We build large model gliders, sell them ready to fly and repair them in our own workshop.
We need a digital position servo for flaps and ailerons that lies flat inside a thin wing.

1. Volume: 3,000 a year.
2. Nominal thickness 10 mm. The bay has 10.5 mm clear between the skins.
3. Including fixings and output spline, it fits a bay 48 mm wide and 52 mm long along the output shaft. The body passes a 33 mm opening between the upper frame screws.
4. The frame has three 2.2 mm screws, driven through the servo's thickness: two 36 mm apart, and a third 35 mm below their midpoint. Their seats lie 4 mm above the face on which the servo rests. The output axis runs 8.5 mm to one side of that midpoint. The lead leaves on the same side.
5. Our horns have a 21-tooth, 4.8 mm spline and an M2 screw. The rod pulls 6.6 mm above the line of the upper screws.
6. Stall torque is 8 kg cm at 6 V. An 8 kg pull on a 10 mm horn, from any direction across the output shaft, does no damage.
7. It turns 60° in 0.15 s or less, unloaded at 6 V, over at least 150° of travel. Even if the electronics fail, it never turns more than 100° from neutral.
8. At 50 °C it holds 0.2 N m for a whole flight, and 0.5 N m for 10 s with landing flap.
9. Free play at the horn is at most 1°, because loose flaps flutter.
10. It runs on 4.8 to 6 V and draws at most 1.8 A (10.8 W) at stall. It takes pulses of 800 to 2,200 µs through a three-pole plug of 2.54 mm pitch, and reaches a socket 200 mm away.
11. Mass is at most 32 g with lead.
12. It works from -10 to +50 °C in a dusty but dry wing.
13. Our workshop can change gears and lead with hand tools and a soldering iron.

---

X runs along the case from its middle, Y through the thickness, and Z along the output shaft from the case bottom.

**What the horn does to the servo**

1. **Load cases.** Eight kilograms on a 10 mm horn is 78.5 N and 0.785 N m. The same torque loads the last gear, the shaft bearings and whatever limits the travel. Stall is occasional; 0.2 N m is the flight load.

**Fitting a motor into 10 mm**

2. **Motor beside the output.** The motor stands parallel to the output shaft, 15.5 mm away, in a body 30 mm long. A motor under the output would shorten the body, but it would take the potentiometer's place at the shaft's end. The potentiometer would then read through gears, and 0.03 mm of backlash at 4.35 mm radius is already 0.4°.

3. **The motor fills the thickness.** I choose an N30 brushed motor: 12 mm across, 10 mm over its flats, 20 mm long, 4.2 mN m at 1.8 A. Its flats lie in windows in both broad faces. A round can behind closed 0.5 mm walls could be only 9 mm across. With the same 2.1 mm of can, magnet and air gap each side, its armature shrinks from 7.8 to 4.8 mm. Torque falls roughly with the square, to 0.38.

**A ratio of 287 from wheels of 9 mm or less**

4. **Five meshes.** At 92% a mesh, torque needs a ratio of at least 785 / (4.2 x 0.92⁵) = 284. Speed allows at most 132,000 / 400 = 330. The train gives 287.
   - Four meshes would need 261. With the last at 2.64, the other three average 4.6.
   - A 9 mm wheel of module 0.2 has 43 teeth, so their pinions have nine or ten. The first gear would share the last one's pin, and its pinion's roots, at 1.5 to 1.7 mm, leave at most 0.1 mm of steel round that pin's 1.5 mm bore.

5. **Two pins carry four gears.** Gears 1 and 3 turn on pin A (1.08 mm), gears 2 and 4 on pin B (1.48 mm). Gear 2 is 8.4 mm across and passes the 3.4 mm neck of the output shaft with 6 - 4.2 - 1.7 = 0.1 mm.

6. **Coarser teeth where the force is.** The last mesh carries 785 / 4.35 = 180 N, so the last two meshes have module 0.3 and faces of 1.75 and 3.05 mm. The first three have module 0.2. All four compound gears and the output gear are case-hardened 16MnCr5. Flank pressure at stall is estimated at 2,160 MPa, against about 2,400 for occasional load; endless running holds to about 0.38 N m. The bought motor pinion is steel too, as brass would be overloaded on gear 1's 0.45 mm face.

**Holding the output shaft**

7. **Two ball bearings, 9.25 mm apart.** The tooth force along the line of action is 199 N. With the rod pulling the same way, the upper bearing sees 199 x 0.70 + 78.5 x 1.43 = 252 N. The lower one sees at most 94 N, with the rod pulling the opposite way. A caged 5 x 8 x 2 bearing bears about 120 N, so both are filled with balls: 240 N above and 120 N below. A 9 mm outer ring would break into the screw recesses, which are only 4.4 mm from the shaft's axis.

8. **Stops in the metal.** A lug on the shaft meets flat faces in the middle section at 90° each way, 7.5° beyond the commanded travel. Contact is about 0.45 x 3.65 mm. At 3.2 mm radius, stall gives 245 N and 150 MPa, under the 275 MPa yield of 6061-T6.

9. **Potentiometer on the shaft itself.** Its flatted acetal shaft is pressed 0.02 mm tight into the output shaft, so no gear play enters the reading. Ten bits over 220° resolve 0.2°.

**A case with 0.4 mm walls**

10. **Three milled aluminium pieces.** The output gear is 9.0 mm across in a 9.2 mm room, which leaves 0.4 mm of wall. Glass-filled nylon, about a seventh as stiff, would let the gear centres spread. The cover holds the upper bearing and both gear pins. The middle section holds the lower bearing, motor and stops. The bottom case is a cap.

11. **Pins held at both ends.** They are pressed into the cover and steadied in round holes in the deck. A slot would ease assembly but leave a loaded pin unbacked. The hole positions are therefore held within 0.02 mm in both pieces.

12. **Fixings.** Side lugs 2 mm thick have slots 36 mm apart, and the bottom lug's slot lies 35 mm lower. Four M1.6 x 20 screws clamp the case, with 4 mm of thread in the bottom piece.

**Electronics and wires**

13. **One board beside the motor.** It is 11.2 x 16.4 mm and hangs by a glued tongue from the middle section. It carries the controller, MOSFET bridge, regulator and a current shunt with its amplifier, by which the controller limits current and heating. Two motor and three potentiometer wires stay inside, and none crosses a moving joint. The 250 mm lead leaves through a rubber grommet.

**Making, at 3,000 a year**

- Cover, middle section, bottom case: milled 6061-T6, anodised. Bearing seat and pin holes are cut in one clamping.
- Gears 1, 2 and 3: metal injection moulded, because our finest hob is module 0.3. Gears 1 and 2 include their pinions.
- Gear 4, pinions 3 and 4, output gear: turned from bar, hobbed and case hardened. Pinions 3 and 4 have their bores lapped after hardening, and are keyed in their wheels by their own turned-down teeth.
- Output shaft: moulded 42CrMo4, quenched, tempered and ground. A hob could not run out of its spline past the larger journal.
- Grommet: moulded EPDM. Film and heat-conducting silicone pad: die cut. Control board: four-layer FR4, etched, placed and reflowed.
- Bought: motor and its pinion, potentiometer, bearings, pins, screws, lead with plug.

**Assembly**

1. Press the upper bearing and both pins into the upturned cover.
2. Set in the output shaft with its gear, then gears 4, 3, 2 and 1, all greased.
3. Fit the lower bearing and motor to the middle section; lower it over pins and shaft.
4. Push in the centred potentiometer and glue its body. Glue in the board.
5. Fit the grommet and solder the wires; add pad and film.
6. Slide on the bottom case and tighten the four screws.

For gear repair, remove the horn and screws and turn the spline down. Hold the output shaft back by the horn screw in its end, and lift the body off the gears. This also pulls the potentiometer's tight shaft out of its socket, which may damage the potentiometer. For a new lead, take off the bottom case and peel back pad and film. Potentiometer and board are glued, so they are replaced with the middle section.

**Check against the brief**

- Volume: processes suit 3,000 a year, but four steel pieces need their own moulds; not costed.
- Thickness: met, 10.0 mm nominal.
- Bay and opening: met, 42 x 45.6 mm overall, body 30 mm.
- Frame, horn and lead side: met. The lugs' seats lie (10 - 2) / 2 = 4 mm up, and the output axis is 8.5 mm off the middle, on the lead's side. The 21-tooth, 4.8 mm spline with its M2 thread ends 1 mm above the rod's line.
- Stall torque: to be tested. 4.2 x 287 x 0.659 = 795 mN m is 1% over, and only with good grease; at a friction of 0.17 it is estimated at 0.66 N m. It also needs the full 1.8 A, for which the circuit may have 6 / 1.8 = 3.33 ohm. Winding, shunt and lead take 3.2 + 0.03 + 0.07 = 3.30, so the losses in bridge and plug have to be worked out. If torque falls short, the ratio must rise.
- Pull from any direction: met for the bearings, not yet shown for the teeth. The upper bearing sees 252 N, 5% over its static rating of 240 N. At that rating ball and track are dented by a ten-thousandth of the ball's diameter, 0.12 µm; the dent grows with about the square of the load, to 0.12 x 1.05² = 0.13 µm. In a slow swing, where quiet running doesn't matter, a ball bearing may take twice its static rating. The last mesh has (2,400 / 2,160)² = 1.23, or 23% of load, in hand if its whole face bears evenly; how far tilt on the pin spoils that has to be worked out.
- Speed: 0.13 s at the motor's free speed; with the drag of the gears, to be tested. Travel: met, 165° within the stops. Limit: 90° by the stops; hitting them at full speed is to be tested.
- Holding: to be tested. The winding should bear 0.55 A continuously, which gives 0.24 N m, and 0.59 N m for about 14 s.
- Free play: missed, estimated at 1.1° with the motor held. Tooth backlash gives 0.71°, gears 3 and 4 on their pins 0.21°, gears 1 and 2 on theirs 0.07°, and the output shaft in its bearings 0.10°. Small bores are reamed before hardening and need their running play. Those of pinions 3 and 4 are lapped after hardening to one gauged size, 0.006 to 0.010 mm over their pins, so that spares fit any pin; reaming alone would add 0.47°. The play left has to be measured, and the last meshes may bind sooner. How to take another 0.007 mm out at the output gear's teeth without binding has to be worked out. The model below lacks this, and no servo may be sold before it is in and the current cap and heat pad have passed their tests.
- Supply: the winding alone would draw 6 / 3.2 = 1.88 A at stall, and about 2.1 A at -10 °C, so the controller caps the current at 1.8 A by its shunt. Read directly, the shunt's signal would come in steps of 3.3 / 1,024 / 0.03 = 0.11 A, and a cap one step low would cost 6% of the stall torque. Amplified 50 times, it comes in steps of 0.002 A and reaches to 2.2 A. The cap is to be tested with the firmware. Plug and 250 mm lead: met. Pulse range: to be tested, as the firmware is still to be written. So is running at 4.8 V, which leaves the 3.3 V regulator 1.5 V.
- Mass: met, 29 g.
- Temperature: missed until a trial shows otherwise. Behind a foam pad the controller would reach about 140 °C against a rating of 125 °C. The pad is therefore soft silicone of 3 W/(m K), which leads the heat into the case. With the film it passes about 30 times as much as foam of 0.04 W/(m K); whether that takes off the 15 °C is to be tested. The grease's drag at -10 °C still has to be measured.
- Dust: to be tested; shaft and joints have no seals.
- Repair: met for the lead. For the gears, to be tested: the potentiometer must survive the pull from its socket, or the socket's tight fit must change.

Two supply risks remain. The full-complement bearings are not stock parts. In the last two meshes, tolerances can use up the backlash, so the first gears are roll-tested before they are fitted.

design.py (build123d, millimetres) builds the pieces and their assembly, and ends with product, the parts list, where each made piece names the folder of its shop programs. Its other words: bodies: what moves as one, the first standing still; joins: how the copies of a body hold; joints: a tree, each at 0 in the pose drawn; couples: gears, screws, belts and cables; cables: drawn only; order: each copy with the way it comes from, and how far; show: about six seconds of the product at work; yearly: how many are made in a year; spec: the ratings, loads, sizes and flows of such a product; drives: what moves each axis; tools: tool points with their payload; tolerances: datums, sizes and fits that matter, by piece. Part 1 of 2:

FILE: design.py
import collections
import math

from build123d import *


# The servo is drawn upright: X along the case with the lead at -X, Y through its thickness,
# Z along the output shaft from the case bottom. SERVO lays the whole on a broad face.

# ---- Case, outside
LENGTH, THICK, HEIGHT = 30, 10, 36
CORNER_R = 1.5
LOWER_JOINT, UPPER_JOINT = 19, 28
LUG_OUT, LUG_T, LUG_R, LUG_SLOT_W = 6, 2, 2, 2.5
SIDE_SLOT_X, SIDE_SLOT_L = (LENGTH + LUG_OUT) / 2, 5.6
SIDE_LUG_Z = (UPPER_JOINT + HEIGHT) / 2
FOOT_W, FOOT_SLOT_L = 10, 6.4
SCREW_X, SCREW_Y = 13.5, 3.5
SCREWS = [(sx * SCREW_X, sy * SCREW_Y) for sx, sy in ((-1, -1), (1, -1), (1, 1), (-1, 1))]
RECESS, RECESS_R, RECESS_DEPTH = 3.2, 1.7, 1
SHAFT_HOLE, EDGE_BREAK = 5.4, 0.1
WINDOW_W, WINDOW_BOTTOM = 7.6, 4.8
OUTPUT_X, MOTOR_X, MOTOR_FACE = -8.5, 7, 25

# ---- Screws: micro screws with the JCIS type 3 pan head, cross recess no. 0
SCREW_D, SCREW_PITCH, SCREW_L, MOTOR_SCREW_L = 1.6, 0.35, 20, 6
HEAD_D, HEAD_H, HEAD_CROWN, HEAD_EDGE_R = 2.8, 0.95, 0.4, 0.3
CROSS_L, CROSS_W, CROSS_DEPTH = 2, 0.45, 0.8
SCREW_TURNS = (20, 65, 60, 25)
SCREW_HOLE, TAP_DEPTH, TAP_DRILL_DEPTH = 1.7, 4.8, 5.6

# ---- Lead-ins: where a part is fed in, on small bores and tooth ends, and on walls of half a millimetre
LEAD_IN, SMALL_CHAMFER, THIN_WALL_LEAD_IN = 0.3, 0.1, 0.15

# ---- Gear train, 287:1. Thinning is each gear's share of the backlash.
Mesh = collections.namedtuple("Mesh", "module pinion wheel angle pinion_shift wheel_shift face thinning centres")
MESHES = {
    1: Mesh(0.2, 9, 35, 20, 0.45, -0.45, 0.45, 0.02, 4.4),  # motor pinion to gear 1
    2: Mesh(0.2, 10, 41, 20, 0.5, -0.5, 0.55, 0.02, 5.1),  # gear 1 to gear 2
    3: Mesh(0.2, 13, 37, 25, 0.45, 0.07, 1.05, 0.02, 5.1),  # gear 2 to gear 3
    4: Mesh(0.3, 10, 24, 25, 0.35, -0.35, 1.75, 0.015, 5.1),  # pinion 3 to gear 4
    5: Mesh(0.3, 11, 29, 25, 0.5, -0.5, 3.05, 0.015, 6),  # pinion 4 to the output gear
}
PINION_ADDENDUM = 0.8  # modules; the short tips keep a land of over 0.4 module
RATIO = {k: mesh.wheel / mesh.pinion for k, mesh in MESHES.items()}
GREASE = "PAO lithium grease with MoS2, NLGI 1, 0.15 g, on every tooth, pin, hub and ball race"
GEARING, EFFICIENCY = math.prod(RATIO.values()), 0.92 ** len(MESHES)  # greased, at a friction of 0.12
PIN_A_X, PIN_B_X = MOTOR_X - MESHES[1].centres, OUTPUT_X + MESHES[5].centres
AXIS_X = {0: MOTOR_X, 1: PIN_A_X, 2: PIN_B_X, 3: PIN_A_X, 4: PIN_B_X, 5: OUTPUT_X}
BORE_A, PIN_A_L, PIN_A_Z = 1.1, 8, 24.8
BORE_B, PIN_B_L, PIN_B_Z = 1.5, 11, 24.5
RUNNING_PLAY, PIN_PRESS, PIN_END_ROOM = 0.02, 0.015, 0.3  # the pins are free in gears and deck, tight in the cover
PIN_POSITION, SEAT_POSITION = 0.02, 0.03  # zones of the pin holes and bearing seats in cover and deck, from the spigot between them
THRUST_PLACE, LENGTH_PLACE = 0.02, 0.01  # plus or minus: thrust faces and bearing shoulders from the joint face, and each gear's ground length
BORE_BAND, MOULDED_RUNOUT, HOBBED_RUNOUT = 0.02, 0.04, 0.03  # a hardened gear's bore: its oversize, and its zone about the axis of the teeth
LAPPED_PLAY, LAPPED_BAND = 0.006, 0.004  # the lapped bores of pinions 3 and 4: their play on the pin, and their oversize
PIN_A_D, PIN_B_D = BORE_A - RUNNING_PLAY, BORE_B - RUNNING_PLAY
GEAR_BORE = {1: BORE_A, 2: BORE_B, 3: PIN_A_D + LAPPED_PLAY, 4: PIN_B_D + LAPPED_PLAY}
DECK, HUB_H, WHEEL_GAP, GEAR_FLOAT, END_FLOAT = 25.75, 0.1, 0.15, 0.05, 0.1
WHEEL_Z = {k: DECK + WHEEL_GAP + sum(MESHES[j].face + WHEEL_GAP for j in range(1, k)) for k in MESHES}
WHEEL_TOP = {k: WHEEL_Z[k] + MESHES[k].face for k in MESHES}
GEAR_TOP = {k: WHEEL_TOP[k + 1] + WHEEL_GAP for k in GEAR_BORE}
HUB_D = {1: 1.65, 2: 2.25, 3: 2.4, 4: 2.8}  # just under each pinion's roots
STUB_D, STUB_PILOT = {3: 3, 4: 3.5}, {3: 2.5, 4: 2.9}  # turned-down teeth that key a pinion in its wheel
STUB_CHAMFER, STUB_MOUTH, TOOTH_PRESS = 0.2, 0.4, 0.01  # the mouth clears the stub's root
MOTOR_PINION_Z, MOTOR_PINION_L, MOTOR_PINION_BORE = 25.7, 1.2, 0.99

# ---- Output shaft, bearings and stop
SPLINE_D, SPLINE_TEETH, SPLINE_TOP = 4.8, 21, 39.6
SPLINE_ROOT_D, SPLINE_LAND, SPLINE_CHAMFER = 4.1, 0.1, 0.5
SERRATION_D, SERRATION_ROOT_D, SERRATION_PRESS = 5.7, 5.2, 0.012  # keys the output gear; its end is the upper bearing's shoulder
SERRATION_TIP_R = 0.12  # leaves no sharp notch in the gear's hard rim
HORN_THREAD, HORN_PITCH, HORN_SINK = 2, 0.4, 2.4  # M2 for the horn screw
HORN_TAP_DEPTH, HORN_DRILL_DEPTH = 4, 4.8
# Both bearings are filled with balls and have no cage, as suits a slow swing under high load.
UPPER_BORE, UPPER_OD, UPPER_W, UPPER_Z, UPPER_BALLS, UPPER_BALL_D = 5, 8, 2, 33.6, 16, 1.2  # MR85 size
LOWER_BORE, LOWER_OD, LOWER_W, LOWER_Z, LOWER_BALLS, LOWER_BALL_D = 3, 6, 2, 24.35, 13, 1  # MR63 size
RING_T, NECK_D = 0.38, 3.4
JOURNAL_PLAY, SEAT_PRESS = 0.008, 0.01  # the shaft slides into both bearings; the outer rings are pressed in (N7)
UPPER_JOURNAL_D, UPPER_SEAT_D = UPPER_BORE - JOURNAL_PLAY, UPPER_OD - SEAT_PRESS
LOWER_JOURNAL_D, LOWER_SEAT_D = LOWER_BORE - JOURNAL_PLAY, LOWER_OD - SEAT_PRESS
SHOULDER_Z = UPPER_Z - END_FLOAT
SOCKET_DEPTH, SOCKET_PRESS = 2.3, 0.02  # tight on the potentiometer's acetal shaft
TRAVEL = 82.5  # commanded, each way from neutral; the stops stand at 90
STOP_R, STOP_W, STOP_CORNER_R, STOP_Z = 3.7, 1.6, 0.2, WHEEL_Z[2]  # the lug under the output gear
STOP_ROOM_R, STOP_ROOM_CORNER_R = 4, 0.55

# ---- Motor, N30 size
MOTOR_D, MOTOR_FLATS, MOTOR_L, CAP_L, CAN_EDGE_R, CAN_CORNER_R = 12, 10, 20, 1.8, 0.4, 1
MARK_X, MARK_Z, MARK_L, MARK_W, MARK_DEPTH = 2.1, -8.2, 3.4, 0.5, 0.25
CAP_KEY_W, CAP_KEY_L, CAP_NOTCH_W, CAP_NOTCH_L = 1.1, 0.8, 1.8, 1
MOTOR_BOSS_D, MOTOR_BOSS_H, REAR_BOSS_H, MOTOR_SHAFT_D, MOTOR_SHAFT_PLAY = 4, 0.6, 1, 1, 0.03
MOTOR_THREAD_X, MOTOR_THREAD_DEPTH = 4.5, 2.3  # the N30's two M1.6 holes, 9 apart
MOTOR_SCREW_X = MOTOR_X + MOTOR_THREAD_X
MOTOR_RPM, MOTOR_STALL, MOTOR_OHMS = 22000, 4.2, 3.2  # at 6 V; mN m at 1.8 A
MAGNET_BORE, CAN_END_T = 8.2, 0.8
ARMATURE_D, ARMATURE_Z, ARMATURE_L, POLE_GAP = 7.8, -14, 11, 1
COMMUTATOR_D, COMMUTATOR_L = 2, 3.5
MOTOR_TAG_X, TAG_W, TAG_T, TAG_L = 3.3, 0.9, 0.2, 1.5  # solder tags

# ---- Potentiometer
POT_W, POT_R, POT_H, POT_TOP = 7, 1.7, 3.5, 23.65
POT_COLLAR_D, POT_COLLAR_H = 4.95, 0.45
POT_SHAFT_D, POT_FLAT, POT_SHAFT_IN, POT_SHAFT_OUT, POT_SHAFT_PLAY = 1.5, 0.4, 2.5, 2.85, 0.04
POT_TAG_Y, POT_TAG_PITCH = 2.6, 1.5

# ---- Case, inside
GEAR_ROOM_W, GEAR_ROOM_TOP = 9, GEAR_TOP[3] + GEAR_FLOAT
OUTPUT_ROOM_D, OUTPUT_ROOM_TOP, PINION_ROOM_D = 9.2, GEAR_TOP[4] + GEAR_FLOAT, 5
UPPER_SEAT_TOP = UPPER_Z + UPPER_W
RELIEF_D, RELIEF_DEPTH = 6.5, 0.1  # keeps the cover off the inner ring
LIGHTENING_X, LIGHTENING_L, LIGHTENING_W, ROOF = 8, 7.6, 7.4, 1
POCKET_R, SMALL_POCKET_R, BLEND_R = 2.1, 1.6, 0.5
SPIGOT_PLAY, STOP_BOSS_TOP, STOP_BOSS_END = 0.03, WHEEL_TOP[4], -5.7
END_LIP_START, END_LIP_TOP = 9.7, 29.3  # the motor's screw sits on it
WHEEL_POCKET_W, WHEEL_POCKET_END, STEP = 8.7, 9.4, LOWER_Z + LOWER_W
FIRST_POCKET_W, FIRST_POCKET_END, THRUST_BOSS_D, DECK_LEAD_IN = 7.6, 9.2, 2.4, 0.2
BEARING_WAY_D, POT_HOLE, MOTOR_BOSS_HOLE = 6.2, 5, 4.02
MOTOR_SEAT_D, MOTOR_POCKET_D = MOTOR_D + 0.1, MOTOR_D + 0.2  # in the middle section, and in the bottom case
CRESCENT_X = 1.2  # off-centre lead-ins that fade out before the windows
POT_POCKET_W = POT_W + 0.1
LIP_H, LIP_START = 1, -10
BOARD_ROOM_X, BOARD_ROOM_L, BOARD_ROOM_W, FLOOR = -6, 12.4, 8.4, 1
WIRE_WAY_W = 4.4

# ---- Grommet: sizes across the thickness and along the shaft
FLANGE, FLANGE_T, FLANGE_R, FLANGE_EDGE_R = (4.5, 6.8), 1.2, 0.6, 0.4
SLEEVE_ROOT, SLEEVE_TIP, SLEEVE_L, SLEEVE_R = (3.3, 5.7), (2.4, 4.5), 4, 0.4
NOTCH, NOTCH_LEAD_IN, INNER_FLANGE_W, INNER_FLANGE_T = (3, 4.8), 0.4, 4.2, 0.8
GROMMET_NECK = (3.4, 5.1)  # the notch squeezes its walls by a fifth, which grips the lead
END_WALL = LENGTH / 2 + BOARD_ROOM_X - BOARD_ROOM_L / 2
GROMMET_Z = LOWER_JOINT - NOTCH[1] / 2

# ---- Board, its pad and film. Tongue and pads: along X and Z from the board's middle
BOARD_W, BOARD_L, BOARD_T, BOARD_R, BOARD_Z = 11.2, 16.4, 0.8, 0.5, 9.7
TONGUE_X, TONGUE_W, TONGUE_L = 3, 3, 3.1  # by which the middle section carries the board
BOARD_SLOT_L, BOARD_SLOT_W, BOARD_SLOT_TOP = 3.5, 1, BOARD_Z + BOARD_L / 2 + TONGUE_L
FILM_W, FILM_L, FILM_T, PAD_W, PAD_L, PAD_T, SHEET_R = 8, 16, 0.1, 8, 15.5, 1, 0.5
FILM_Y = -BOARD_ROOM_W / 2
BOARD_Y = FILM_Y + FILM_T + PAD_T
LEAD_PADS, LEAD_HOLE = [(-1.8, 7.0), (-1.8, 5.65), (-1.8, 4.3)], 0.65  # minus, plus, signal
POT_PADS, POT_WIRE_HOLE = [(1.4, 6.5), (2.7, 6.5), (4.0, 6.5)], 0.5  # 3.3 V, wiper, ground
MOTOR_PADS, MOTOR_WIRE_HOLE = [(3.2, -4.3), (1.6, -4.3)], 0.65

# ---- Lead, 250 mm of 26 AWG, and its plug for the receiver's 2.54 mm pins (JR pattern)
CORE_D, MOTOR_WIRE_D, POT_WIRE_D = 1.2, 0.8, 0.6
COIL_X, COIL_Y, COIL_R, COIL_PITCH, COIL_TURNS = -52, -10.5, 17, 1.8, 2
PLUG_L, PLUG_W, PLUG_T, PLUG_PITCH, PLUG_KEY = 14, 7.9, 2.6, 2.54, 0.6
CONTACT_W, CONTACT_L, CONTACT_HOLE, PLUG_NOSE, LATCH_L = 1.6, 10, 0.7, 0.8, 2
PLUG_X = COIL_X - 4
POT_WIRE_SAG, POT_WIRE_Y, MOTOR_WIRE_Y, MOTOR_WIRE_Z = 4.2, 2, 0.7, 2.1  # the bows of the inner wires
# The lead as it lies, between grommet and coil: x, y, height, twist, heading
LEAD_TWIST = [(-26, -16.8, 5.6, 38, [-1, -0.1, 0.15]), (-33, -19, 7.4, 55, [-1, -0.5, 0.15]), (-42, -24.8, 4.9, 90, [-1, -0.55, -0.55])]

ON_FLOOR = (Align.CENTER, Align.CENTER, Align.MIN)
HANGING = (Align.CENTER, Align.CENTER, Align.MAX)


# ---------------------------------------------------------------- sketches


def level(z):
    return Plane.XY.offset(z)


def half_section(points):
    """A closed outline of (radius, z) points, to be revolved about Z."""
    with BuildSketch(Plane.XZ) as section:
        with BuildLine():
            Polyline(*points, close=True)
        make_face()
    return section.sketch


def mouth(d, z, way, size=LEAD_IN):
    """The half section of a lead-in chamfer on a bore that opens at z; way is 1 if it opens upward."""
    return half_section([(0, z), (d / 2 + size, z), (d / 2, z - way * size), (0, z - way * size)])


def rim(d, z, way, size=SMALL_CHAMFER):
    """The half section of a chamfer round toothed work that ends at z; way is 1 at its upper end."""
    return half_section([(d / 2 - size, z), (d / 2 + size, z), (d / 2 + size, z - 2 * way * size)])


def lead_in(x, d, z, way, size=LEAD_IN):
    """The cone that a lead-in chamfer takes from a bore on the mid-plane."""
    with BuildPart() as cone:
        revolve(mouth(d, z, way, size), Axis.Z)
    return Pos(x, 0, 0) * cone.part


def funnel(sketch, z, way, size=LEAD_IN):
    """What a lead-in chamfer takes from a pocket of this outline."""
    with BuildPart() as wedge:
        extrude(level(z - way * size) * sketch, amount=size, dir=(0, 0, way), taper=-45)
    return wedge.part


def tip_d(module, teeth, shift, addendum=1):
    return module * (teeth + 2 * shift + 2 * addendum)


def pinion_d(k):
    return tip_d(MESHES[k].module, MESHES[k].pinion, MESHES[k].pinion_shift, PINION_ADDENDUM)


def wheel_d(k):
    return tip_d(MESHES[k].module, MESHES[k].wheel, MESHES[k].wheel_shift)


def gear_sketch(mesh, teeth, shift, outside, thinner=0):
    """Involute teeth with round roots; one tooth is centred on +X."""
    alpha, pitch_r = math.radians(mesh.angle), mesh.module * teeth / 2
    base_r = pitch_r * math.cos(alpha)
    root_r, tip_r = pitch_r + mesh.module * (shift - 1.25), outside / 2
    start_r = max(base_r, root_r + 0.2 * mesh.module)
    width = mesh.module * (math.pi / 2 + 2 * shift * math.tan(alpha)) - mesh.thinning - thinner

    def involute(angle):
        return math.tan(angle) - angle

    def polar(r, angle):
        return r * math.cos(angle), r * math.sin(angle)

    radii = [start_r + (tip_r - start_r) * (i / 4) ** 1.5 for i in range(5)]
    flank = [(r, width / 2 / pitch_r + involute(alpha) - involute(math.acos(min(base_r / r, 1)))) for r in radii]
    step = 2 * math.pi / teeth
    with BuildSketch() as outline:
        with BuildLine():
            for at in (k * step for k in range(teeth)):
                rising = [polar(r, at - half) for r, half in flank]
                falling = [polar(r, at + half) for r, half in reversed(flank)]
                Spline(*rising)
                ThreePointArc(rising[-1], polar(tip_r, at), falling[0])
                Spline(*falling)
                ThreePointArc(falling[-1], polar(root_r, at + step / 2), polar(start_r, at + step - flank[0][1]))
        make_face()
    return outline.sketch


def pinion_sketch(k):
    """The driving pinion of a mesh."""
    return gear_sketch(MESHES[k], MESHES[k].pinion, MESHES[k].pinion_shift, pinion_d(k))


def wheel_sketch(k):
    """The driven wheel of a mesh."""
    return gear_sketch(MESHES[k], MESHES[k].wheel, MESHES[k].wheel_shift, wheel_d(k))


def stub_hole_sketch(k):
    """The toothed hole in wheel k, tight on the tips and flanks of its pinion's stub."""
    mesh = MESHES[k + 1]
    with BuildSketch() as outline:
        add(gear_sketch(mesh, mesh.pinion, mesh.pinion_shift, STUB_D[k] - TOOTH_PRESS, TOOTH_PRESS))
        Circle(STUB_PILOT[k] / 2)
    return outline.sketch


def spline_sketch(outside, root, tip_r=0):
    """Straight-flanked serrations with a land at tip and root."""
    step, corners = 2 * math.pi / SPLINE_TEETH, []
    for k in range(SPLINE_TEETH):
        for d, middle in ((outside, k * step), (root, (k + 0.5) * step)):
            for angle in (middle - SPLINE_LAND / d, middle + SPLINE_LAND / d):
                corners.append((d / 2 * math.cos(angle), d / 2 * math.sin(angle)))
    with BuildSketch() as outline:
        Polygon(*corners, align=None)
        if tip_r:
            fillet([v for v in outline.vertices() if math.hypot(v.X, v.Y) > (outside + root) / 4], tip_r)
    return outline.sketch


def serrated_hole_sketch():
    """The output gear's hole, tight on the shaft's serration."""
    return spline_sketch(SERRATION_D - SERRATION_PRESS, SERRATION_ROOT_D - SERRATION_PRESS, SERRATION_TIP_R - SERRATION_PRESS / 2)


def flatted_sketch(play=0):
    """The D section by which the potentiometer's shaft keys into the output shaft."""
    with BuildSketch() as outline:
        Circle((POT_SHAFT_D + play) / 2)
        with Locations((POT_FLAT + play / 2, 0)):
            Rectangle(POT_SHAFT_D, POT_SHAFT_D, align=(Align.MIN, Align.CENTER), mode=Mode.SUBTRACT)
    return outline.sketch


def motor_sketch():
    with BuildSketch() as outline:
        Circle(MOTOR_D / 2)
        Rectangle(MOTOR_D, MOTOR_FLATS, mode=Mode.INTERSECT)
        fillet([v for v in outline.vertices() if abs(v.Y) > MOTOR_FLATS / 4], CAN_CORNER_R)
    return outline.sketch


def box_sketch(x0, x1, width, radius=0):
    """A rectangle on the mid-plane from x0 to x1; a radius of half its width makes it a slot."""
    with BuildSketch() as outline:
        with Locations(((x0 + x1) / 2, 0)):
            if radius >= width / 2:
                SlotOverall(x1 - x0, width)
            elif radius:
                RectangleRounded(x1 - x0, width, radius)
            else:
                Rectangle(x1 - x0, width)
    return outline.sketch


def case_sketch():
    return box_sketch(-LENGTH / 2, LENGTH / 2, THICK, CORNER_R)


def gear_room_sketch(play=0):
    half = GEAR_ROOM_W / 2 - play
    with BuildSketch() as outline:
        add(box_sketch(OUTPUT_X - half, -OUTPUT_X + half, 2 * half, half))
        with Locations((OUTPUT_X, 0)):
            Circle(OUTPUT_ROOM_D / 2 - play)
    return outline.sketch


def output_room_sketch():
    with BuildSketch() as outline:
        with Locations((OUTPUT_X, 0)):
            Circle(OUTPUT_ROOM_D / 2)
        with Locations((PIN_B_X, 0)):
            Circle(PINION_ROOM_D / 2)
        fillet([v for v in outline.vertices() if abs(v.Y) > PINION_ROOM_D / 4], BLEND_R)
    return outline.sketch


def lightening_sketch():
    return box_sketch(LIGHTENING_X - LIGHTENING_L / 2, LIGHTENING_X + LIGHTENING_L / 2, LIGHTENING_W, POCKET_R)


def recess_sketch(x, y):
    """The seat of one screw head; it runs out through the corner of the case."""
    with BuildSketch() as outline:
        with Locations((math.copysign(LENGTH / 2, x), math.copysign(THICK / 2, y))):
            RectangleRounded(2 * RECESS, 2 * RECESS, RECESS_R)
    return outline.sketch


def stop_boss_sketch():
    """The spigot round the output, which locates the cover and holds the stops."""
    with BuildSketch() as outline:
        with Locations((OUTPUT_X, 0)):
            Circle(OUTPUT_ROOM_D / 2 - SPIGOT_PLAY)
        add(box_sketch(STOP_BOSS_END, 0, THICK), mode=Mode.SUBTRACT)
    return outline.sketch


def end_lip_sketch():
    """The spigot over the motor, which locates the cover's other end."""
    with BuildSketch() as outline:
        add(gear_room_sketch(SPIGOT_PLAY))
        add(box_sketch(END_LIP_START, LENGTH / 2, THICK), mode=Mode.INTERSECT)
    return outline.sketch


def wheel_pocket_sketch():
    return box_sketch(PIN_B_X - WHEEL_POCKET_W / 2, WHEEL_POCKET_END, WHEEL_POCKET_W, WHEEL_POCKET_W / 2)


def first_wheel_pocket_sketch():
    """The deeper part of the gear deck, for gear 1 and the motor pinion. It ends short of pin B's boss."""
    return box_sketch(PIN_A_X - FIRST_POCKET_W / 2, FIRST_POCKET_END, FIRST_POCKET_W, FIRST_POCKET_W / 2)


def stop_lug_sketch():
    """A rib from the shaft's neck out to the roots of the output gear."""
    with BuildSketch() as outline:
        Circle(STOP_R)
        add(box_sketch(-2 * STOP_R, 0, STOP_W), mode=Mode.INTERSECT)
        fillet(outline.vertices().filter_by_position(Axis.X, -STOP_R, -NECK_D / 2), STOP_CORNER_R)
    return outline.sketch


def stop_room_sketch():
    """The lug's sweep. A quarter turn each way, its flank lies flat on the straight side."""
    with BuildSketch() as outline:
        with Locations((OUTPUT_X, 0)):
            Circle(STOP_ROOM_R)
        add(box_sketch(OUTPUT_X + STOP_W / 2, 0, THICK), mode=Mode.SUBTRACT)
        fillet([v for v in outline.vertices() if v.X > OUTPUT_X], STOP_ROOM_CORNER_R)
    return outline.sketch


def pot_pocket_sketch():
    return box_sketch(OUTPUT_X - POT_POCKET_W / 2, OUTPUT_X + POT_POCKET_W / 2, POT_POCKET_W, SMALL_POCKET_R)


def board_slot_sketch():
    with BuildSketch() as outline:
        with Locations((BOARD_ROOM_X + TONGUE_X, BOARD_Y + BOARD_T / 2)):
            SlotOverall(BOARD_SLOT_L, BOARD_SLOT_W)
    return outline.sketch


def board_room_sketch(play=0):
    half = BOARD_ROOM_L / 2 - play
    return box_sketch(BOARD_ROOM_X - half, BOARD_ROOM_X + half, BOARD_ROOM_W - 2 * play, POCKET_R - play)


def lip_sketch():
    """The outline of the lip that locates the bottom case; it stops short of the grommet."""
    with BuildSketch() as outline:
        add(board_room_sketch(SPIGOT_PLAY))
        add(box_sketch(-LENGTH / 2, LIP_START, THICK), mode=Mode.SUBTRACT)
    return outline.sketch


def motor_pocket_sketch(bore):
    """The motor's bore, opened into a window in each broad face."""
    with BuildSketch() as outline:
        with Locations((MOTOR_X, 0)):
            Circle(bore / 2)
            Rectangle(WINDOW_W, 2 * THICK)
    return outline.sketch


def crescents(bore):
    """The centres along X, and the diameter, of the two lead-ins of a motor pocket."""
    return (MOTOR_X - CRESCENT_X, MOTOR_X + CRESCENT_X), bore - 2 * CRESCENT_X


def lower_room_sketch():
    """Board room, wire way, and the well for the motor's tags."""
    with BuildSketch() as outline:
        add(board_room_sketch())
        add(box_sketch(BOARD_ROOM_X, MOTOR_X, WIRE_WAY_W))
        with Locations((MOTOR_X, 0)):
            Circle(BOARD_ROOM_W / 2)
    return outline.sketch


def board_sketch():
    """The board with its tongue; Y runs away from the output."""
    with BuildSketch() as outline:
        Rectangle(BOARD_W, BOARD_L)
        with Locations((TONGUE_X, -BOARD_L / 2)):
            Rectangle(TONGUE_W, TONGUE_L, align=(Align.CENTER, Align.MAX))
        fillet(outline.vertices(), BOARD_R)
    return outline.sketch


# ---------------------------------------------------------------- case


def make_top_cover():
    with BuildPart() as cover:
        extrude(level(UPPER_JOINT) * case_sketch(), amount=HEIGHT - UPPER_JOINT)
        # Side lugs with their slots
        with BuildSketch(Plane.XZ):
            with Locations((0, SIDE_LUG_Z)):
                RectangleRounded(LENGTH + 2 * LUG_OUT, HEIGHT - UPPER_JOINT, LUG_R)
            with Locations((-SIDE_SLOT_X, SIDE_LUG_Z), (SIDE_SLOT_X, SIDE_LUG_Z)):
                SlotOverall(SIDE_SLOT_L, LUG_SLOT_W, rotation=90, mode=Mode.SUBTRACT)
        extrude(amount=LUG_T / 2, both=True)
        # Screw recesses and holes
        for x, y in SCREWS:
            extrude(level(HEIGHT) * recess_sketch(x, y), amount=-RECESS_DEPTH, mode=Mode.SUBTRACT)
        with Locations(level(HEIGHT)), Locations(*SCREWS):
            Hole(SCREW_HOLE / 2)
        # Broken edge along each broad face
        top_edges = cover.edges().filter_by(Axis.X).group_by(Axis.Z)[-1].sort_by(Axis.Y)
        chamfer([top_edges[0], top_edges[-1]], EDGE_BREAK)
        # Rooms for the gears
        for sketch, top in ((gear_room_sketch(), GEAR_ROOM_TOP), (output_room_sketch(), OUTPUT_ROOM_TOP), (lightening_sketch(), HEIGHT - ROOF)):
            extrude(level(UPPER_JOINT) * sketch, amount=top - UPPER_JOINT, mode=Mode.SUBTRACT)
        add(funnel(gear_room_sketch(), UPPER_JOINT, -1, THIN_WALL_LEAD_IN), mode=Mode.SUBTRACT)
        # Bearing seat, relief and shaft hole
        with Locations((OUTPUT_X, 0, OUTPUT_ROOM_TOP)):
            seat = UPPER_SEAT_TOP - OUTPUT_ROOM_TOP
            Cylinder(UPPER_SEAT_D / 2, seat, align=ON_FLOOR, mode=Mode.SUBTRACT)
            Cylinder(RELIEF_D / 2, seat + RELIEF_DEPTH, align=ON_FLOOR, mode=Mode.SUBTRACT)
            Cylinder(SHAFT_HOLE / 2, HEIGHT - OUTPUT_ROOM_TOP, align=ON_FLOOR, mode=Mode.SUBTRACT)
        add(lead_in(OUTPUT_X, UPPER_SEAT_D, OUTPUT_ROOM_TOP, -1), mode=Mode.SUBTRACT)
        # Blind holes, next to the loaded pinions; the gear pins are pressed down to their flat bottoms
        for x, d, start, end in ((PIN_A_X, PIN_A_D, GEAR_ROOM_TOP, PIN_A_Z + PIN_A_L), (PIN_B_X, PIN_B_D, OUTPUT_ROOM_TOP, PIN_B_Z + PIN_B_L)):
            with Locations((x, 0, start)):
                Cylinder((d - PIN_PRESS) / 2, end - start, align=ON_FLOOR, mode=Mode.SUBTRACT)
            add(lead_in(x, d - PIN_PRESS, start, -1), mode=Mode.SUBTRACT)
    return cover.part


def make_middle_section():
    underside = LOWER_JOINT - LIP_H
    with BuildPart() as middle:
        extrude(level(LOWER_JOINT) * case_sketch(), amount=UPPER_JOINT - LOWER_JOINT)
        # Spigots for the cover, and the lip for the bottom case
        for sketch, top in ((end_lip_sketch(), END_LIP_TOP), (stop_boss_sketch(), STOP_BOSS_TOP)):
            extrude(level(UPPER_JOINT) * sketch, amount=top - UPPER_JOINT)
            chamfer(middle.edges().group_by(Axis.Z)[-1], LEAD_IN)
        extrude(level(LOWER_JOINT) * lip_sketch(), amount=-LIP_H)
        chamfer(middle.edges().group_by(Axis.Z)[0], SMALL_CHAMFER)
        # Gear deck in two levels, with a thrust boss round each pin
        extrude(level(STEP) * wheel_pocket_sketch(), amount=STOP_BOSS_TOP - STEP, mode=Mode.SUBTRACT)
        extrude(level(DECK) * first_wheel_pocket_sketch(), amount=STEP - DECK, mode=Mode.SUBTRACT)
        with Locations((PIN_A_X, 0, DECK), (PIN_B_X, 0, STEP)):
            Cylinder(THRUST_BOSS_D / 2, WHEEL_GAP, align=ON_FLOOR)
        # Lower bearing seat, and the room whose ends are the stops
        with Locations((OUTPUT_X, 0, STOP_BOSS_TOP)):
            Hole(BEARING_WAY_D / 2, STOP_BOSS_TOP - STEP)
            Hole(LOWER_SEAT_D / 2, STOP_BOSS_TOP - LOWER_Z)
            Hole(POT_HOLE / 2)
        add(lead_in(OUTPUT_X, LOWER_SEAT_D, STEP, 1, SMALL_CHAMFER), mode=Mode.SUBTRACT)
        extrude(level(STEP) * stop_room_sketch(), amount=STOP_BOSS_TOP - STEP, mode=Mode.SUBTRACT)
        # Holes that steady the free ends of the gear pins; pin A's point ends in the motor's spare screw hole
        for x, d, top, end in ((PIN_A_X, BORE_A, WHEEL_Z[1], PIN_A_Z), (PIN_B_X, BORE_B, WHEEL_Z[2], PIN_B_Z)):
            with Locations((x, 0, top)):
                Hole(d / 2, top - end + PIN_END_ROOM)
            add(lead_in(x, d, top, 1, DECK_LEAD_IN), mode=Mode.SUBTRACT)
        # The motor's pocket; its boss centres it, and its screw holds it square with the windows
        extrude(level(underside) * motor_pocket_sketch(MOTOR_SEAT_D), amount=MOTOR_FACE - underside, mode=Mode.SUBTRACT)
        with Locations((MOTOR_X, 0, DECK)):
            Hole(MOTOR_BOSS_HOLE / 2)
        with Locations((MOTOR_SCREW_X, 0, END_LIP_TOP)):
            Hole(SCREW_HOLE / 2)
        add(lead_in(MOTOR_X, MOTOR_BOSS_HOLE, MOTOR_FACE, -1), mode=Mode.SUBTRACT)
        centres, d = crescents(MOTOR_SEAT_D)
        for x in centres:
            add(lead_in(x, d, LOWER_JOINT, -1), mode=Mode.SUBTRACT)
        # Pocket that keys the potentiometer, and slot for the board's tongue
        for sketch, top in ((pot_pocket_sketch(), POT_TOP), (board_slot_sketch(), BOARD_SLOT_TOP)):
            extrude(level(underside) * sketch, amount=top - underside, mode=Mode.SUBTRACT)
            add(funnel(sketch, underside, -1), mode=Mode.SUBTRACT)
        with Locations(level(UPPER_JOINT)), Locations(*SCREWS):
            Hole(SCREW_HOLE / 2)
    return middle.part


def make_bottom_case():
    with BuildPart() as case:
        extrude(case_sketch(), amount=LOWER_JOINT)
        chamfer(case.edges().group_by(Axis.Z)[0], EDGE_BREAK)
        # Bottom lug with its slot
        with BuildSketch(Plane.XZ):
            RectangleRounded(FOOT_W, 2 * LUG_OUT, LUG_R)
            with Locations((0, -LUG_OUT / 2)):
                SlotOverall(FOOT_SLOT_L, LUG_SLOT_W, mode=Mode.SUBTRACT)
        extrude(amount=LUG_T / 2, both=True)
        # Rooms for board and motor
        extrude(level(FLOOR) * lower_room_sketch(), amount=LOWER_JOINT - FLOOR, mode=Mode.SUBTRACT)
        extrude(level(WINDOW_BOTTOM) * motor_pocket_sketch(MOTOR_POCKET_D), amount=LOWER_JOINT - WINDOW_BOTTOM, mode=Mode.SUBTRACT)
        add(funnel(board_room_sketch(), LOWER_JOINT, 1), mode=Mode.SUBTRACT)
        centres, d = crescents(MOTOR_POCKET_D)
        for x in centres:
            add(lead_in(x, d, LOWER_JOINT, 1), mode=Mode.SUBTRACT)
        # The grommet's notch
        notch = box_sketch(-LENGTH, BOARD_ROOM_X, NOTCH[0])
        extrude(level(LOWER_JOINT) * notch, amount=-NOTCH[1], mode=Mode.SUBTRACT)
        add(funnel(notch, LOWER_JOINT, 1, NOTCH_LEAD_IN), mode=Mode.SUBTRACT)
        # M1.6 threads
        with Locations(level(LOWER_JOINT)), Locations(*SCREWS):
            Hole((SCREW_D - SCREW_PITCH) / 2, TAP_DRILL_DEPTH)
            CounterSinkHole(SCREW_D / 2, SCREW_D / 2 + SMALL_CHAMFER, TAP_DEPTH, 90)
    return case.part


# ---------------------------------------------------------------- gears
# The two loaded meshes are hobbed from bar and case hardened; each pinion is keyed and pressed into its wheel.
# The shop's finest hob is module 0.3, so the finer gears 1, 2 and 3 are metal injection mouldings
# No bore under 3 can be ground, so the running bores are reamed before hardening, and their play allows for it.
# Those of pinions 3 and 4, which count most for free play, are lapped to one gauged size after hardening.
# The output shaft is moulded too: no hob could run out of its spline, and the mould gives it its lug and socket


def compound_gear(k, stock=0):
    """Wheel and pinion in one; the hub on its pinion carries the next gear. The blank has stock in the bore and on the hub."""
    face, length, bore = MESHES[k].face, GEAR_TOP[k] - WHEEL_Z[k], GEAR_BORE[k] - 2 * stock
    with BuildPart() as gear:
        extrude(wheel_sketch(k), amount=face)
        extrude(level(face) * pinion_sketch(k + 1), amount=length - HUB_H - face)
        Cylinder(HUB_D[k] / 2, length + stock, align=ON_FLOOR)
        Hole(bore / 2)
        revolve(mouth(bore, length + stock, 1, SMALL_CHAMFER + 2 * stock), Axis.Z, mode=Mode.SUBTRACT)
    return gear.part


def make_gear_1():
    return compound_gear(1)


def make_gear_2():
    return compound_gear(2)


def stub_pinion(k):
    """The pinion on wheel k; z = 0 is the end of its stub."""
    face, length = MESHES[k].face, GEAR_TOP[k] - WHEEL_Z[k]
    with BuildPart() as pinion:
        extrude(pinion_sketch(k + 1), amount=length - HUB_H)
        with BuildSketch():
            Circle(pinion_d(k + 1))
            Circle(STUB_D[k] / 2, mode=Mode.SUBTRACT)
        extrude(amount=face, mode=Mode.SUBTRACT)
        revolve(rim(STUB_D[k], 0, -1, STUB_CHAMFER), Axis.Z, mode=Mode.SUBTRACT)
        revolve(rim(pinion_d(k + 1), length - HUB_H, 1), Axis.Z, mode=Mode.SUBTRACT)
        Cylinder(HUB_D[k] / 2, length, align=ON_FLOOR)
        Hole(GEAR_BORE[k] / 2)
        revolve(mouth(GEAR_BORE[k], length, 1, SMALL_CHAMFER), Axis.Z, mode=Mode.SUBTRACT)
    return pinion.part


def make_pinion_3():
    return stub_pinion(3)


def make_pinion_4():
    return stub_pinion(4)


def make_gear_3(broached=True):
    with BuildPart() as gear:
        extrude(wheel_sketch(3), amount=MESHES[3].face)
        Hole(STUB_PILOT[3] / 2)
        revolve(mouth(STUB_PILOT[3], MESHES[3].face, 1, STUB_MOUTH), Axis.Z, mode=Mode.SUBTRACT)
        if broached:
            extrude(stub_hole_sketch(3), amount=MESHES[3].face, mode=Mode.SUBTRACT)
    return gear.part


def hobbed_wheel(k, hole, pilot, way, lead):
    """A wheel with a broached hole, whose lead-in opens upward if way is 1."""
    face = MESHES[k].face
    with BuildPart() as gear:
        extrude(wheel_sketch(k), amount=face)
        for z, end in ((0, -1), (face, 1)):
            revolve(rim(wheel_d(k), z, end), Axis.Z, mode=Mode.SUBTRACT)
        extrude(hole, amount=face, mode=Mode.SUBTRACT)
        revolve(mouth(pilot, face if way > 0 else 0, way, lead), Axis.Z, mode=Mode.SUBTRACT)
    return gear.part


def make_gear_4():
    return hobbed_wheel(4, stub_hole_sketch(4), STUB_PILOT[4], 1, STUB_MOUTH)


def make_output_gear():
    return hobbed_wheel(5, serrated_hole_sketch(), SERRATION_ROOT_D, -1, LEAD_IN)


def make_output_shaft(stock=0, horn_hole=True):
    """Shaft, stop lug, serration and spline in one; z = 0 is its lower end. The blank has stock on journals, shoulders and socket."""
    gear, shoulder, collar = WHEEL_Z[5] - LOWER_Z, LOWER_W - stock, SHOULDER_Z - LOWER_Z + stock
    spline, top = UPPER_Z + UPPER_W - LOWER_Z, SPLINE_TOP - LOWER_Z
    lower, upper, seat = LOWER_JOURNAL_D / 2 + stock, UPPER_JOURNAL_D / 2 + stock, SERRATION_ROOT_D / 2 + LEAD_IN
    with BuildPart() as shaft:
        # Spline with its chamfered end
        extrude(level(spline) * spline_sketch(SPLINE_D, SPLINE_ROOT_D), amount=top - spline)
        revolve(rim(SPLINE_D, top, 1, SPLINE_CHAMFER), Axis.Z, mode=Mode.SUBTRACT)
        # Serration for the output gear
        extrude(level(gear) * spline_sketch(SERRATION_D, SERRATION_ROOT_D, SERRATION_TIP_R), amount=collar - gear)
        # Journals, neck, and the cone on which the output gear seats
        revolve(half_section([
            (0, 0), (lower - LEAD_IN, 0), (lower, LEAD_IN), (lower, shoulder), (NECK_D / 2, shoulder), (NECK_D / 2, gear),
            (seat, gear), (upper, gear + seat - upper), (upper, spline - LEAD_IN), (upper - SMALL_CHAMFER, spline), (0, spline)]), Axis.Z)
        # Stop lug under the gear, and the socket for the potentiometer, whose lead-in runs on over the flat
        extrude(level(gear) * stop_lug_sketch(), amount=STOP_Z - WHEEL_Z[5])
        extrude(flatted_sketch(-SOCKET_PRESS - 2 * stock), amount=SOCKET_DEPTH, mode=Mode.SUBTRACT)
        revolve(mouth(POT_FLAT, 0, -1, (POT_SHAFT_D - POT_FLAT) / 2 + LEAD_IN), Axis.Z, mode=Mode.SUBTRACT)
        if horn_hole:
            with Locations((0, 0, top)):
                Hole((HORN_THREAD - HORN_PITCH) / 2, HORN_DRILL_DEPTH)
                CounterSinkHole(HORN_THREAD / 2, HORN_SINK / 2, HORN_TAP_DEPTH, 90)
    return shaft.part


# ---------------------------------------------------------------- grommet, board and its insulation


def make_grommet():
    """Its origin is the middle of the face that bears on the case; the sleeve points to -X."""
    with BuildPart() as grommet:
        with BuildSketch(Plane.YZ):
            RectangleRounded(*FLANGE, FLANGE_R)
        extrude(amount=-FLANGE_T)
        fillet(grommet.edges().group_by(Axis.X)[0], FLANGE_EDGE_R)
        for x, size in ((-FLANGE_T, SLEEVE_ROOT), (-FLANGE_T - SLEEVE_L, SLEEVE_TIP)):
            with BuildSketch(Plane.YZ.offset(x)):
                RectangleRounded(*size, SLEEVE_R)
        loft()
        # Neck in the notch, and the flange behind the wall
        with BuildSketch(Plane.YZ):
            Rectangle(*GROMMET_NECK)
        extrude(amount=END_WALL)
        with BuildSketch(Plane.YZ.offset(END_WALL)):
            Rectangle(INNER_FLANGE_W, GROMMET_NECK[1])
        extrude(amount=INNER_FLANGE_T)
        with BuildSketch(Plane.YZ):
            SlotOverall(3 * CORE_D, CORE_D, rotation=90)
        extrude(amount=LENGTH, both=True, mode=Mode.SUBTRACT)
    return grommet.part


def make_control_board():
    with BuildPart() as board:
        with BuildSketch():
            add(board_sketch())
            for pads, hole in ((LEAD_PADS, LEAD_HOLE), (POT_PADS, POT_WIRE_HOLE), (MOTOR_PADS, MOTOR_WIRE_HOLE)):
                with Locations(*[(u, -v) for u, v in pads]):
                    Circle(hole / 2, mode=Mode.SUBTRACT)
        extrude(amount=BOARD_T)
    return board.part


def cut_sheet(width, length, thickness):
    with BuildPart() as sheet:
        with BuildSketch():
            RectangleRounded(width, length, SHEET_R)
        extrude(amount=thickness)
    return sheet.part


def make_insulating_film():
    return cut_sheet(FILM_W, FILM_L, FILM_T)


def make_heat_pad():
    return cut_sheet(PAD_W, PAD_L, PAD_T)


# ---------------------------------------------------------------- bought parts


def pan_screw(length):
    side = HEAD_H - HEAD_CROWN
    crown_r = (HEAD_D ** 2 / 4 + HEAD_CROWN ** 2) / 2 / HEAD_CROWN
    with BuildPart() as screw:
        with BuildSketch(Plane.XZ) as head:
            with BuildLine():
                Polyline((0, HEAD_H), (0, 0), (HEAD_D / 2, 0), (HEAD_D / 2, side))
                RadiusArc((0, HEAD_H), (HEAD_D / 2, side), crown_r)
            make_face()
            fillet(head.vertices().group_by(Axis.X)[-1].sort_by(Axis.Y)[-1], HEAD_EDGE_R)
        revolve(axis=Axis.Z)
        Cylinder(SCREW_D / 2, length, align=HANGING)
        chamfer(screw.edges().sort_by(Axis.Z)[0], SCREW_PITCH / 2)
        for plane in (Plane.XZ, Plane.YZ):
            with BuildSketch(plane):
                Polygon((-CROSS_L / 2, HEAD_H), (-CROSS_W, HEAD_H - CROSS_DEPTH), (CROSS_W, HEAD_H - CROSS_DEPTH), (CROSS_L / 2, HEAD_H), align=None)
            extrude(amount=CROSS_W / 2, both=True, mode=Mode.SUBTRACT)
    return screw.part


def make_case_screw():
    return pan_screw(SCREW_L)


def make_motor_screw():
    return pan_screw(MOTOR_SCREW_L)


def dowel(d, length):
    """Its pointed end, at z = 0, finds the gears and the deck."""
    with BuildPart() as pin:
        Cylinder(d / 2, length, align=ON_FLOOR)
        chamfer(pin.edges().sort_by(Axis.Z)[0], LEAD_IN)
        chamfer(pin.edges().sort_by(Axis.Z)[-1], SMALL_CHAMFER)
    return pin.part


def make_gear_pin_a():
    return dowel(PIN_A_D, PIN_A_L)


def make_gear_pin_b():
    return dowel(PIN_B_D, PIN_B_L)


def make_motor_pinion():
    with BuildPart() as pinion:
        extrude(pinion_sketch(1), amount=MOTOR_PINION_L)
        revolve(rim(pinion_d(1), MOTOR_PINION_L, 1, LEAD_IN), Axis.Z, mode=Mode.SUBTRACT)
        Hole(MOTOR_PINION_BORE / 2)
        revolve(mouth(MOTOR_PINION_BORE, 0, -1, SMALL_CHAMFER), Axis.Z, mode=Mode.SUBTRACT)
    return pinion.part


def inner_ring(bore, outside, width, ball):
    with BuildPart() as ring:
        Cylinder(bore / 2 + RING_T, width, align=ON_FLOOR)
        with Locations((0, 0, width / 2)):
            Torus((bore + outside) / 4, ball / 2 + 0.01, mode=Mode.SUBTRACT)
        Hole(bore / 2)
    return ring.part


def outer_ring(bore, outside, width, ball, balls):
    # The outer ring is drawn in one with its balls
    with BuildPart() as ring:
        Cylinder(outside / 2, width, align=ON_FLOOR)
        chamfer(ring.edges().filter_by(GeomType.CIRCLE), SMALL_CHAMFER)
        Hole(outside / 2 - RING_T)
        with Locations((0, 0, width / 2)), PolarLocations((bore + outside) / 4, balls, start_angle=180 / balls):
            Sphere(ball / 2, rotation=(0, 0, 180))
    return ring.part


def make_upper_bearing_inner():
    return inner_ring(UPPER_BORE, UPPER_OD, UPPER_W, UPPER_BALL_D)


def make_upper_bearing_outer():
    return outer_ring(UPPER_BORE, UPPER_OD, UPPER_W, UPPER_BALL_D, UPPER_BALLS)


def make_lower_bearing_inner():
    return inner_ring(LOWER_BORE, LOWER_OD, LOWER_W, LOWER_BALL_D)


def make_lower_bearing_outer():
    return outer_ring(LOWER_BORE, LOWER_OD, LOWER_W, LOWER_BALL_D, LOWER_BALLS)


def cap_keys():
    """The two tongues of the brush cap that reach into notches of the can."""
    with BuildPart() as keys:
        with Locations(*[(0, side * (MOTOR_FLATS + MAGNET_BORE + CAP_KEY_L) / 4, CAP_L - MOTOR_L) for side in (-1, 1)]):
            Box(CAP_KEY_W, (MOTOR_FLATS - MAGNET_BORE - CAP_KEY_L) / 2, CAP_KEY_L, align=ON_FLOOR)
    return keys.part


def make_motor_can():
    """Can and magnets; z = 0 is the front face."""
    with BuildPart() as can:
        extrude(motor_sketch(), amount=CAP_L - MOTOR_L)
        fillet(can.edges().group_by(Axis.Z)[-1], CAN_EDGE_R)
        Cylinder(MOTOR_BOSS_D / 2, MOTOR_BOSS_H, align=ON_FLOOR)
        with Locations((0, 0, -CAN_END_T)):
            Cylinder(MAGNET_BORE / 2, MOTOR_L, align=HANGING, mode=Mode.SUBTRACT)
        Hole((MOTOR_SHAFT_D + MOTOR_SHAFT_PLAY) / 2)
        with GridLocations(2 * MOTOR_THREAD_X, 0, 2, 1):
            Hole(SCREW_D / 2, MOTOR_THREAD_DEPTH)
        # Stamped magnet stops on both flats
        for side in (-1, 1):
            with BuildSketch(Plane.XZ.offset(side * MOTOR_FLATS / 2)):
                with Locations((-MARK_X, MARK_Z), (MARK_X, MARK_Z)):
                    SlotOverall(MARK_L, MARK_W, rotation=90)
            extrude(amount=MARK_DEPTH, both=True, mode=Mode.SUBTRACT)
        add(cap_keys(), mode=Mode.SUBTRACT)
    return can.part


def make_motor_brush_cap():
    with BuildPart() as cap:
        extrude(level(-MOTOR_L) * motor_sketch(), amount=CAP_L)
        add(cap_keys())
        with Locations(*[(0, side * MOTOR_FLATS / 2, -MOTOR_L) for side in (-1, 1)]):
            Box(CAP_NOTCH_W, 2 * MARK_DEPTH, CAP_NOTCH_L, align=ON_FLOOR, mode=Mode.SUBTRACT)
        with Locations((0, 0, -MOTOR_L)):
            Cylinder(MOTOR_BOSS_D / 2, REAR_BOSS_H, align=HANGING)
            with GridLocations(2 * MOTOR_TAG_X, 0, 2, 1):
                Box(TAG_T, TAG_W, TAG_L, align=HANGING)
        with Locations((0, 0, CAP_L - MOTOR_L)):
            Hole((MOTOR_SHAFT_D + MOTOR_SHAFT_PLAY) / 2)
    return cap.part

def make_motor_rotor():
    """Three-pole armature, commutator and shaft."""
    with BuildPart() as rotor:
        with BuildSketch(level(ARMATURE_Z)):
            Circle(ARMATURE_D / 2)
            with PolarLocations(ARMATURE_D / 2, 3):
                Rectangle(ARMATURE_D / 2, POLE_GAP, mode=Mode.SUBTRACT)
        extrude(amount=ARMATURE_L)
        with Locations((0, 0, CAP_L - MOTOR_L + END_FLOAT)):
            Cylinder(COMMUTATOR_D / 2, COMMUTATOR_L, align=ON_FLOOR)
        with Locations((0, 0, -CAN_END_T - END_FLOAT)):
            Cylinder(COMMUTATOR_D / 2, -CAN_END_T - ARMATURE_Z, align=HANGING)
        with Locations((0, 0, -MOTOR_L)):
            Cylinder(MOTOR_SHAFT_D / 2, MOTOR_L + MOTOR_PINION_Z + MOTOR_PINION_L - MOTOR_FACE, align=ON_FLOOR)
    return rotor.part


def make_potentiometer_body():
    """z = 0 is the face that bears on the deck."""
    with BuildPart() as body:
        with BuildSketch():
            RectangleRounded(POT_W, POT_W, POT_R)
        extrude(amount=-POT_H)
        Cylinder(POT_COLLAR_D / 2, POT_COLLAR_H, align=ON_FLOOR)
        chamfer(body.edges().group_by(Axis.Z)[-1], LEAD_IN)
        with Locations((0, 0, POT_COLLAR_H)):
            Hole((POT_SHAFT_D + POT_SHAFT_PLAY) / 2, POT_COLLAR_H + POT_SHAFT_IN)
        with Locations((0, POT_TAG_Y, -POT_H)), GridLocations(POT_TAG_PITCH, 0, 3, 1):
            Box(TAG_W, TAG_T, TAG_L, align=HANGING)
    return body.part


def make_potentiometer_shaft():
    with BuildPart() as shaft:
        with Locations((0, 0, POT_COLLAR_H)):
            Cylinder(POT_SHAFT_D / 2, POT_COLLAR_H + POT_SHAFT_IN, align=HANGING)
        extrude(flatted_sketch(), amount=POT_SHAFT_OUT)
        chamfer(shaft.edges().group_by(Axis.Z)[-1], LEAD_IN)
    return shaft.part


def make_plug_housing():
    """It lies flat, its wire end at x = 0; two bevels key it in the receiver."""
    with BuildPart() as housing:
        Box(PLUG_L, PLUG_W, PLUG_T, align=(Align.MIN, Align.CENTER, Align.CENTER))
        chamfer(housing.edges().filter_by(Axis.X).group_by(Axis.Z)[0], PLUG_KEY)
        with Locations(*[(0, k * PLUG_PITCH, 0) for k in (-1, 0, 1)]):
            Box(2 * (PLUG_L - PLUG_NOSE), CONTACT_W, CONTACT_W, mode=Mode.SUBTRACT)
            Box(2 * PLUG_L, CONTACT_HOLE, CONTACT_HOLE, mode=Mode.SUBTRACT)
            with Locations((PLUG_L / 2, 0, 0)):
                Box(LATCH_L, CONTACT_W, PLUG_T, align=ON_FLOOR, mode=Mode.SUBTRACT)
    return housing.part


def make_plug_contact():
    """A crimp socket; x = 0 is its wire end."""
    with BuildPart() as contact:
        Box(CONTACT_L, CONTACT_W, CONTACT_W, align=(Align.MIN, Align.CENTER, Align.CENTER))
        with Locations((CONTACT_L, 0, 0)):
            Box(CONTACT_L, CONTACT_HOLE, CONTACT_HOLE, mode=Mode.SUBTRACT)
    return contact.part


# ---------------------------------------------------------------- places and wires

SERVO = Pos(0, 0, THICK / 2) * Rot(90, 0, 0)
MOTOR = SERVO * Pos(MOTOR_X, 0, MOTOR_FACE)
POT = SERVO * Pos(OUTPUT_X, 0, POT_TOP)
PLUG = Pos(PLUG_X, COIL_Y, PLUG_T / 2)
CONTACT_X = PLUG_L - PLUG_NOSE - CONTACT_L
UP, DOWN = [0, -1, 0], [0, 1, 0]  # along the shaft, toward the spline and away from it


def gear_turn(k):
    """The angle of axis k with the output at neutral, so that a gap faces each tooth."""
    if k == len(MESHES):
        return 0
    mesh, toward = MESHES[k + 1], 180 if AXIS_X[k + 1] < AXIS_X[k] else 0
    return (toward * mesh.pinion + 180 - (gear_turn(k + 1) - toward - 180) * mesh.wheel) % 360 / mesh.pinion


def on_axis(k, z):
    return SERVO * Pos(AXIS_X[k], 0, z) * Rot(0, 0, gear_turn(k))


def on_wall(y):
    """The place of the board and the sheets behind it."""
    return SERVO * Pos(BOARD_ROOM_X, y, BOARD_Z) * Rot(-90, 0, 0)


def point(x, y, z):
    """A point of the upright servo, as it lies."""
    return [round(x, 3), round(-z, 3), round(y + THICK / 2, 3)]


def through(at, way):
    return ["case", point(*at), [way[0], -way[2], way[1]]]


def pad(place):
    return BOARD_ROOM_X + place[0], BOARD_Y + BOARD_T, BOARD_Z + place[1]


def lead_core(k):
    """Core -1, 0 or 1: from its pad through the grommet, twisted upright, coiled, and into the plug."""
    z = GROMMET_Z - k * CORE_D
    way = [through(pad(LEAD_PADS[k + 1]), (-0.3, 0.85, 0.45))]
    way += [through((x, 0, z), (-1, 0, 0)) for x in (END_WALL + INNER_FLANGE_T - LENGTH / 2, -LENGTH / 2, -LENGTH / 2 - FLANGE_T - SLEEVE_L)]
    for x, y, height, twist, heading in LEAD_TWIST:
        across, up = k * CORE_D * math.cos(math.radians(twist)), k * CORE_D * math.sin(math.radians(twist))
        way.append(["case", [x, round(y + across, 3), round(height + up, 3)], heading])
    for step in range(8 * COIL_TURNS + 1):
        angle, r = math.radians(270 - 45 * step), COIL_R - COIL_PITCH * step / 8
        at = [COIL_X + r * math.cos(angle), COIL_Y + r * math.sin(angle), (k + 1.5) * CORE_D]
        way.append(["case", [round(v, 3) for v in at], [round(math.sin(angle), 3), round(-math.cos(angle), 3), 0]])
    way.append(["case", [PLUG_X - 6.5 - k, COIL_Y - 6, round((1.5 + 0.7 * k) * CORE_D, 3)], [0, 1, 0]])
    return way + [["case", [x, COIL_Y + k * PLUG_PITCH, PLUG_T / 2], [1, 0, 0]] for x in (PLUG_X, PLUG_X + CONTACT_X)]


def pot_wire(k):
    """From its tag in a bow over the lead to its pad."""
    x, end = OUTPUT_X + (k - 1) * POT_TAG_PITCH, pad(POT_PADS[k])
    tag = POT_TOP - POT_H - TAG_L
    return [through((x, POT_TAG_Y, tag), (0, 0, -1)),
            through(((x + end[0]) / 2, POT_WIRE_Y, tag - POT_WIRE_SAG - (1 - k) * POT_WIRE_D), (1, -0.4, 0)),
            through(end, (0.1, -1, 0.4))]


def motor_wire(k):
    """From its tag through the wire way to its pad; the far one passes under the rear bearing."""
    end = pad(MOTOR_PADS[k])
    tag = (MOTOR_X + (2 * k - 1) * MOTOR_TAG_X - TAG_T / 2, 0, MOTOR_FACE - MOTOR_L - TAG_L + MOTOR_WIRE_D / 2)
    return [through(tag, (-1, 0.3 * (1 - k), -0.6 * k)),
            *[through((MOTOR_X - MOTOR_BOSS_D / 2, 0, MOTOR_WIRE_Z), (-1, 0, 0))] * k,
            through((0, MOTOR_WIRE_Y, tag[2] - k * (tag[2] - MOTOR_WIRE_Z)), (-1, 0, 0.2)),
            through(end, (-0.2, -1, 0.4))]


if __name__ == "__main__":
    screw, contact = make_case_screw(), make_plug_contact()
    assembly = Compound(children=[
        SERVO * make_middle_section(),  # Middle section-1
        SERVO * make_top_cover(),  # Top cover-1
        SERVO * make_bottom_case(),  # Bottom case-1
        *[SERVO * Pos(x, y, HEIGHT - RECESS_DEPTH) * Rot(0, 0, turn) * screw for (x, y), turn in zip(SCREWS, SCREW_TURNS)],  # Case screw
        on_axis(5, LOWER_Z) * make_output_shaft(),  # Output shaft-1
        on_axis(5, WHEEL_Z[5]) * make_output_gear(),  # Output gear-1
        on_axis(5, UPPER_Z) * make_upper_bearing_inner(),  # Upper bearing inner-1
        on_axis(5, UPPER_Z) * make_upper_bearing_outer(),  # Upper bearing outer-1
        on_axis(5, LOWER_Z) * make_lower_bearing_inner(),  # Lower bearing inner-1
        on_axis(5, LOWER_Z) * make_lower_bearing_outer(),  # Lower bearing outer-1
        SERVO * Pos(PIN_A_X, 0, PIN_A_Z) * make_gear_pin_a(),  # Gear pin A-1
        SERVO * Pos(PIN_B_X, 0, PIN_B_Z) * make_gear_pin_b(),  # Gear pin B-1
        on_axis(1, WHEEL_Z[1]) * make_gear_1(),  # Gear 1-1
        on_axis(2, WHEEL_Z[2]) * make_gear_2(),  # Gear 2-1
        on_axis(3, WHEEL_Z[3]) * make_gear_3(),  # Gear 3-1
        on_axis(3, WHEEL_Z[3]) * make_pinion_3(),  # Pinion 3-1
        on_axis(4, WHEEL_Z[4]) * make_gear_4(),  # Gear 4-1
        on_axis(4, WHEEL_Z[4]) * make_pinion_4(),  # Pinion 4-1
        on_axis(0, MOTOR_PINION_Z) * make_motor_pinion(),  # Motor pinion-1
        SERVO * Pos(MOTOR_SCREW_X, 0, END_LIP_TOP) * make_motor_screw(),  # Motor screw-1
        MOTOR * make_motor_can(),  # Motor can-1
        MOTOR * make_motor_brush_cap(),  # Motor brush cap-1
        MOTOR * make_motor_rotor(),  # Motor rotor-1
        POT * make_potentiometer_body(),  # Potentiometer body-1
        POT * make_potentiometer_shaft(),  # Potentiometer shaft-1
        on_wall(FILM_Y) * make_insulating_film(),  # Insulating film-1
        on_wall(FILM_Y + FILM_T) * make_heat_pad(),  # Heat pad-1
        on_wall(BOARD_Y) * make_control_board(),  # Control board-1
        SERVO * Pos(-LENGTH / 2, 0, GROMMET_Z) * make_grommet(),  # Grommet-1
        PLUG * make_plug_housing(),  # Plug housing-1
        *[PLUG * Pos(CONTACT_X, k * PLUG_PITCH, 0) * contact for k in (-1, 0, 1)],  # Plug contact
    ])

ALUMINIUM, GEAR_STEEL, SHAFT_STEEL, PIN_STEEL = "aluminium 6061-T6", "case-hardening steel 16MnCr5", "alloy steel 42CrMo4", "bearing steel 100Cr6"
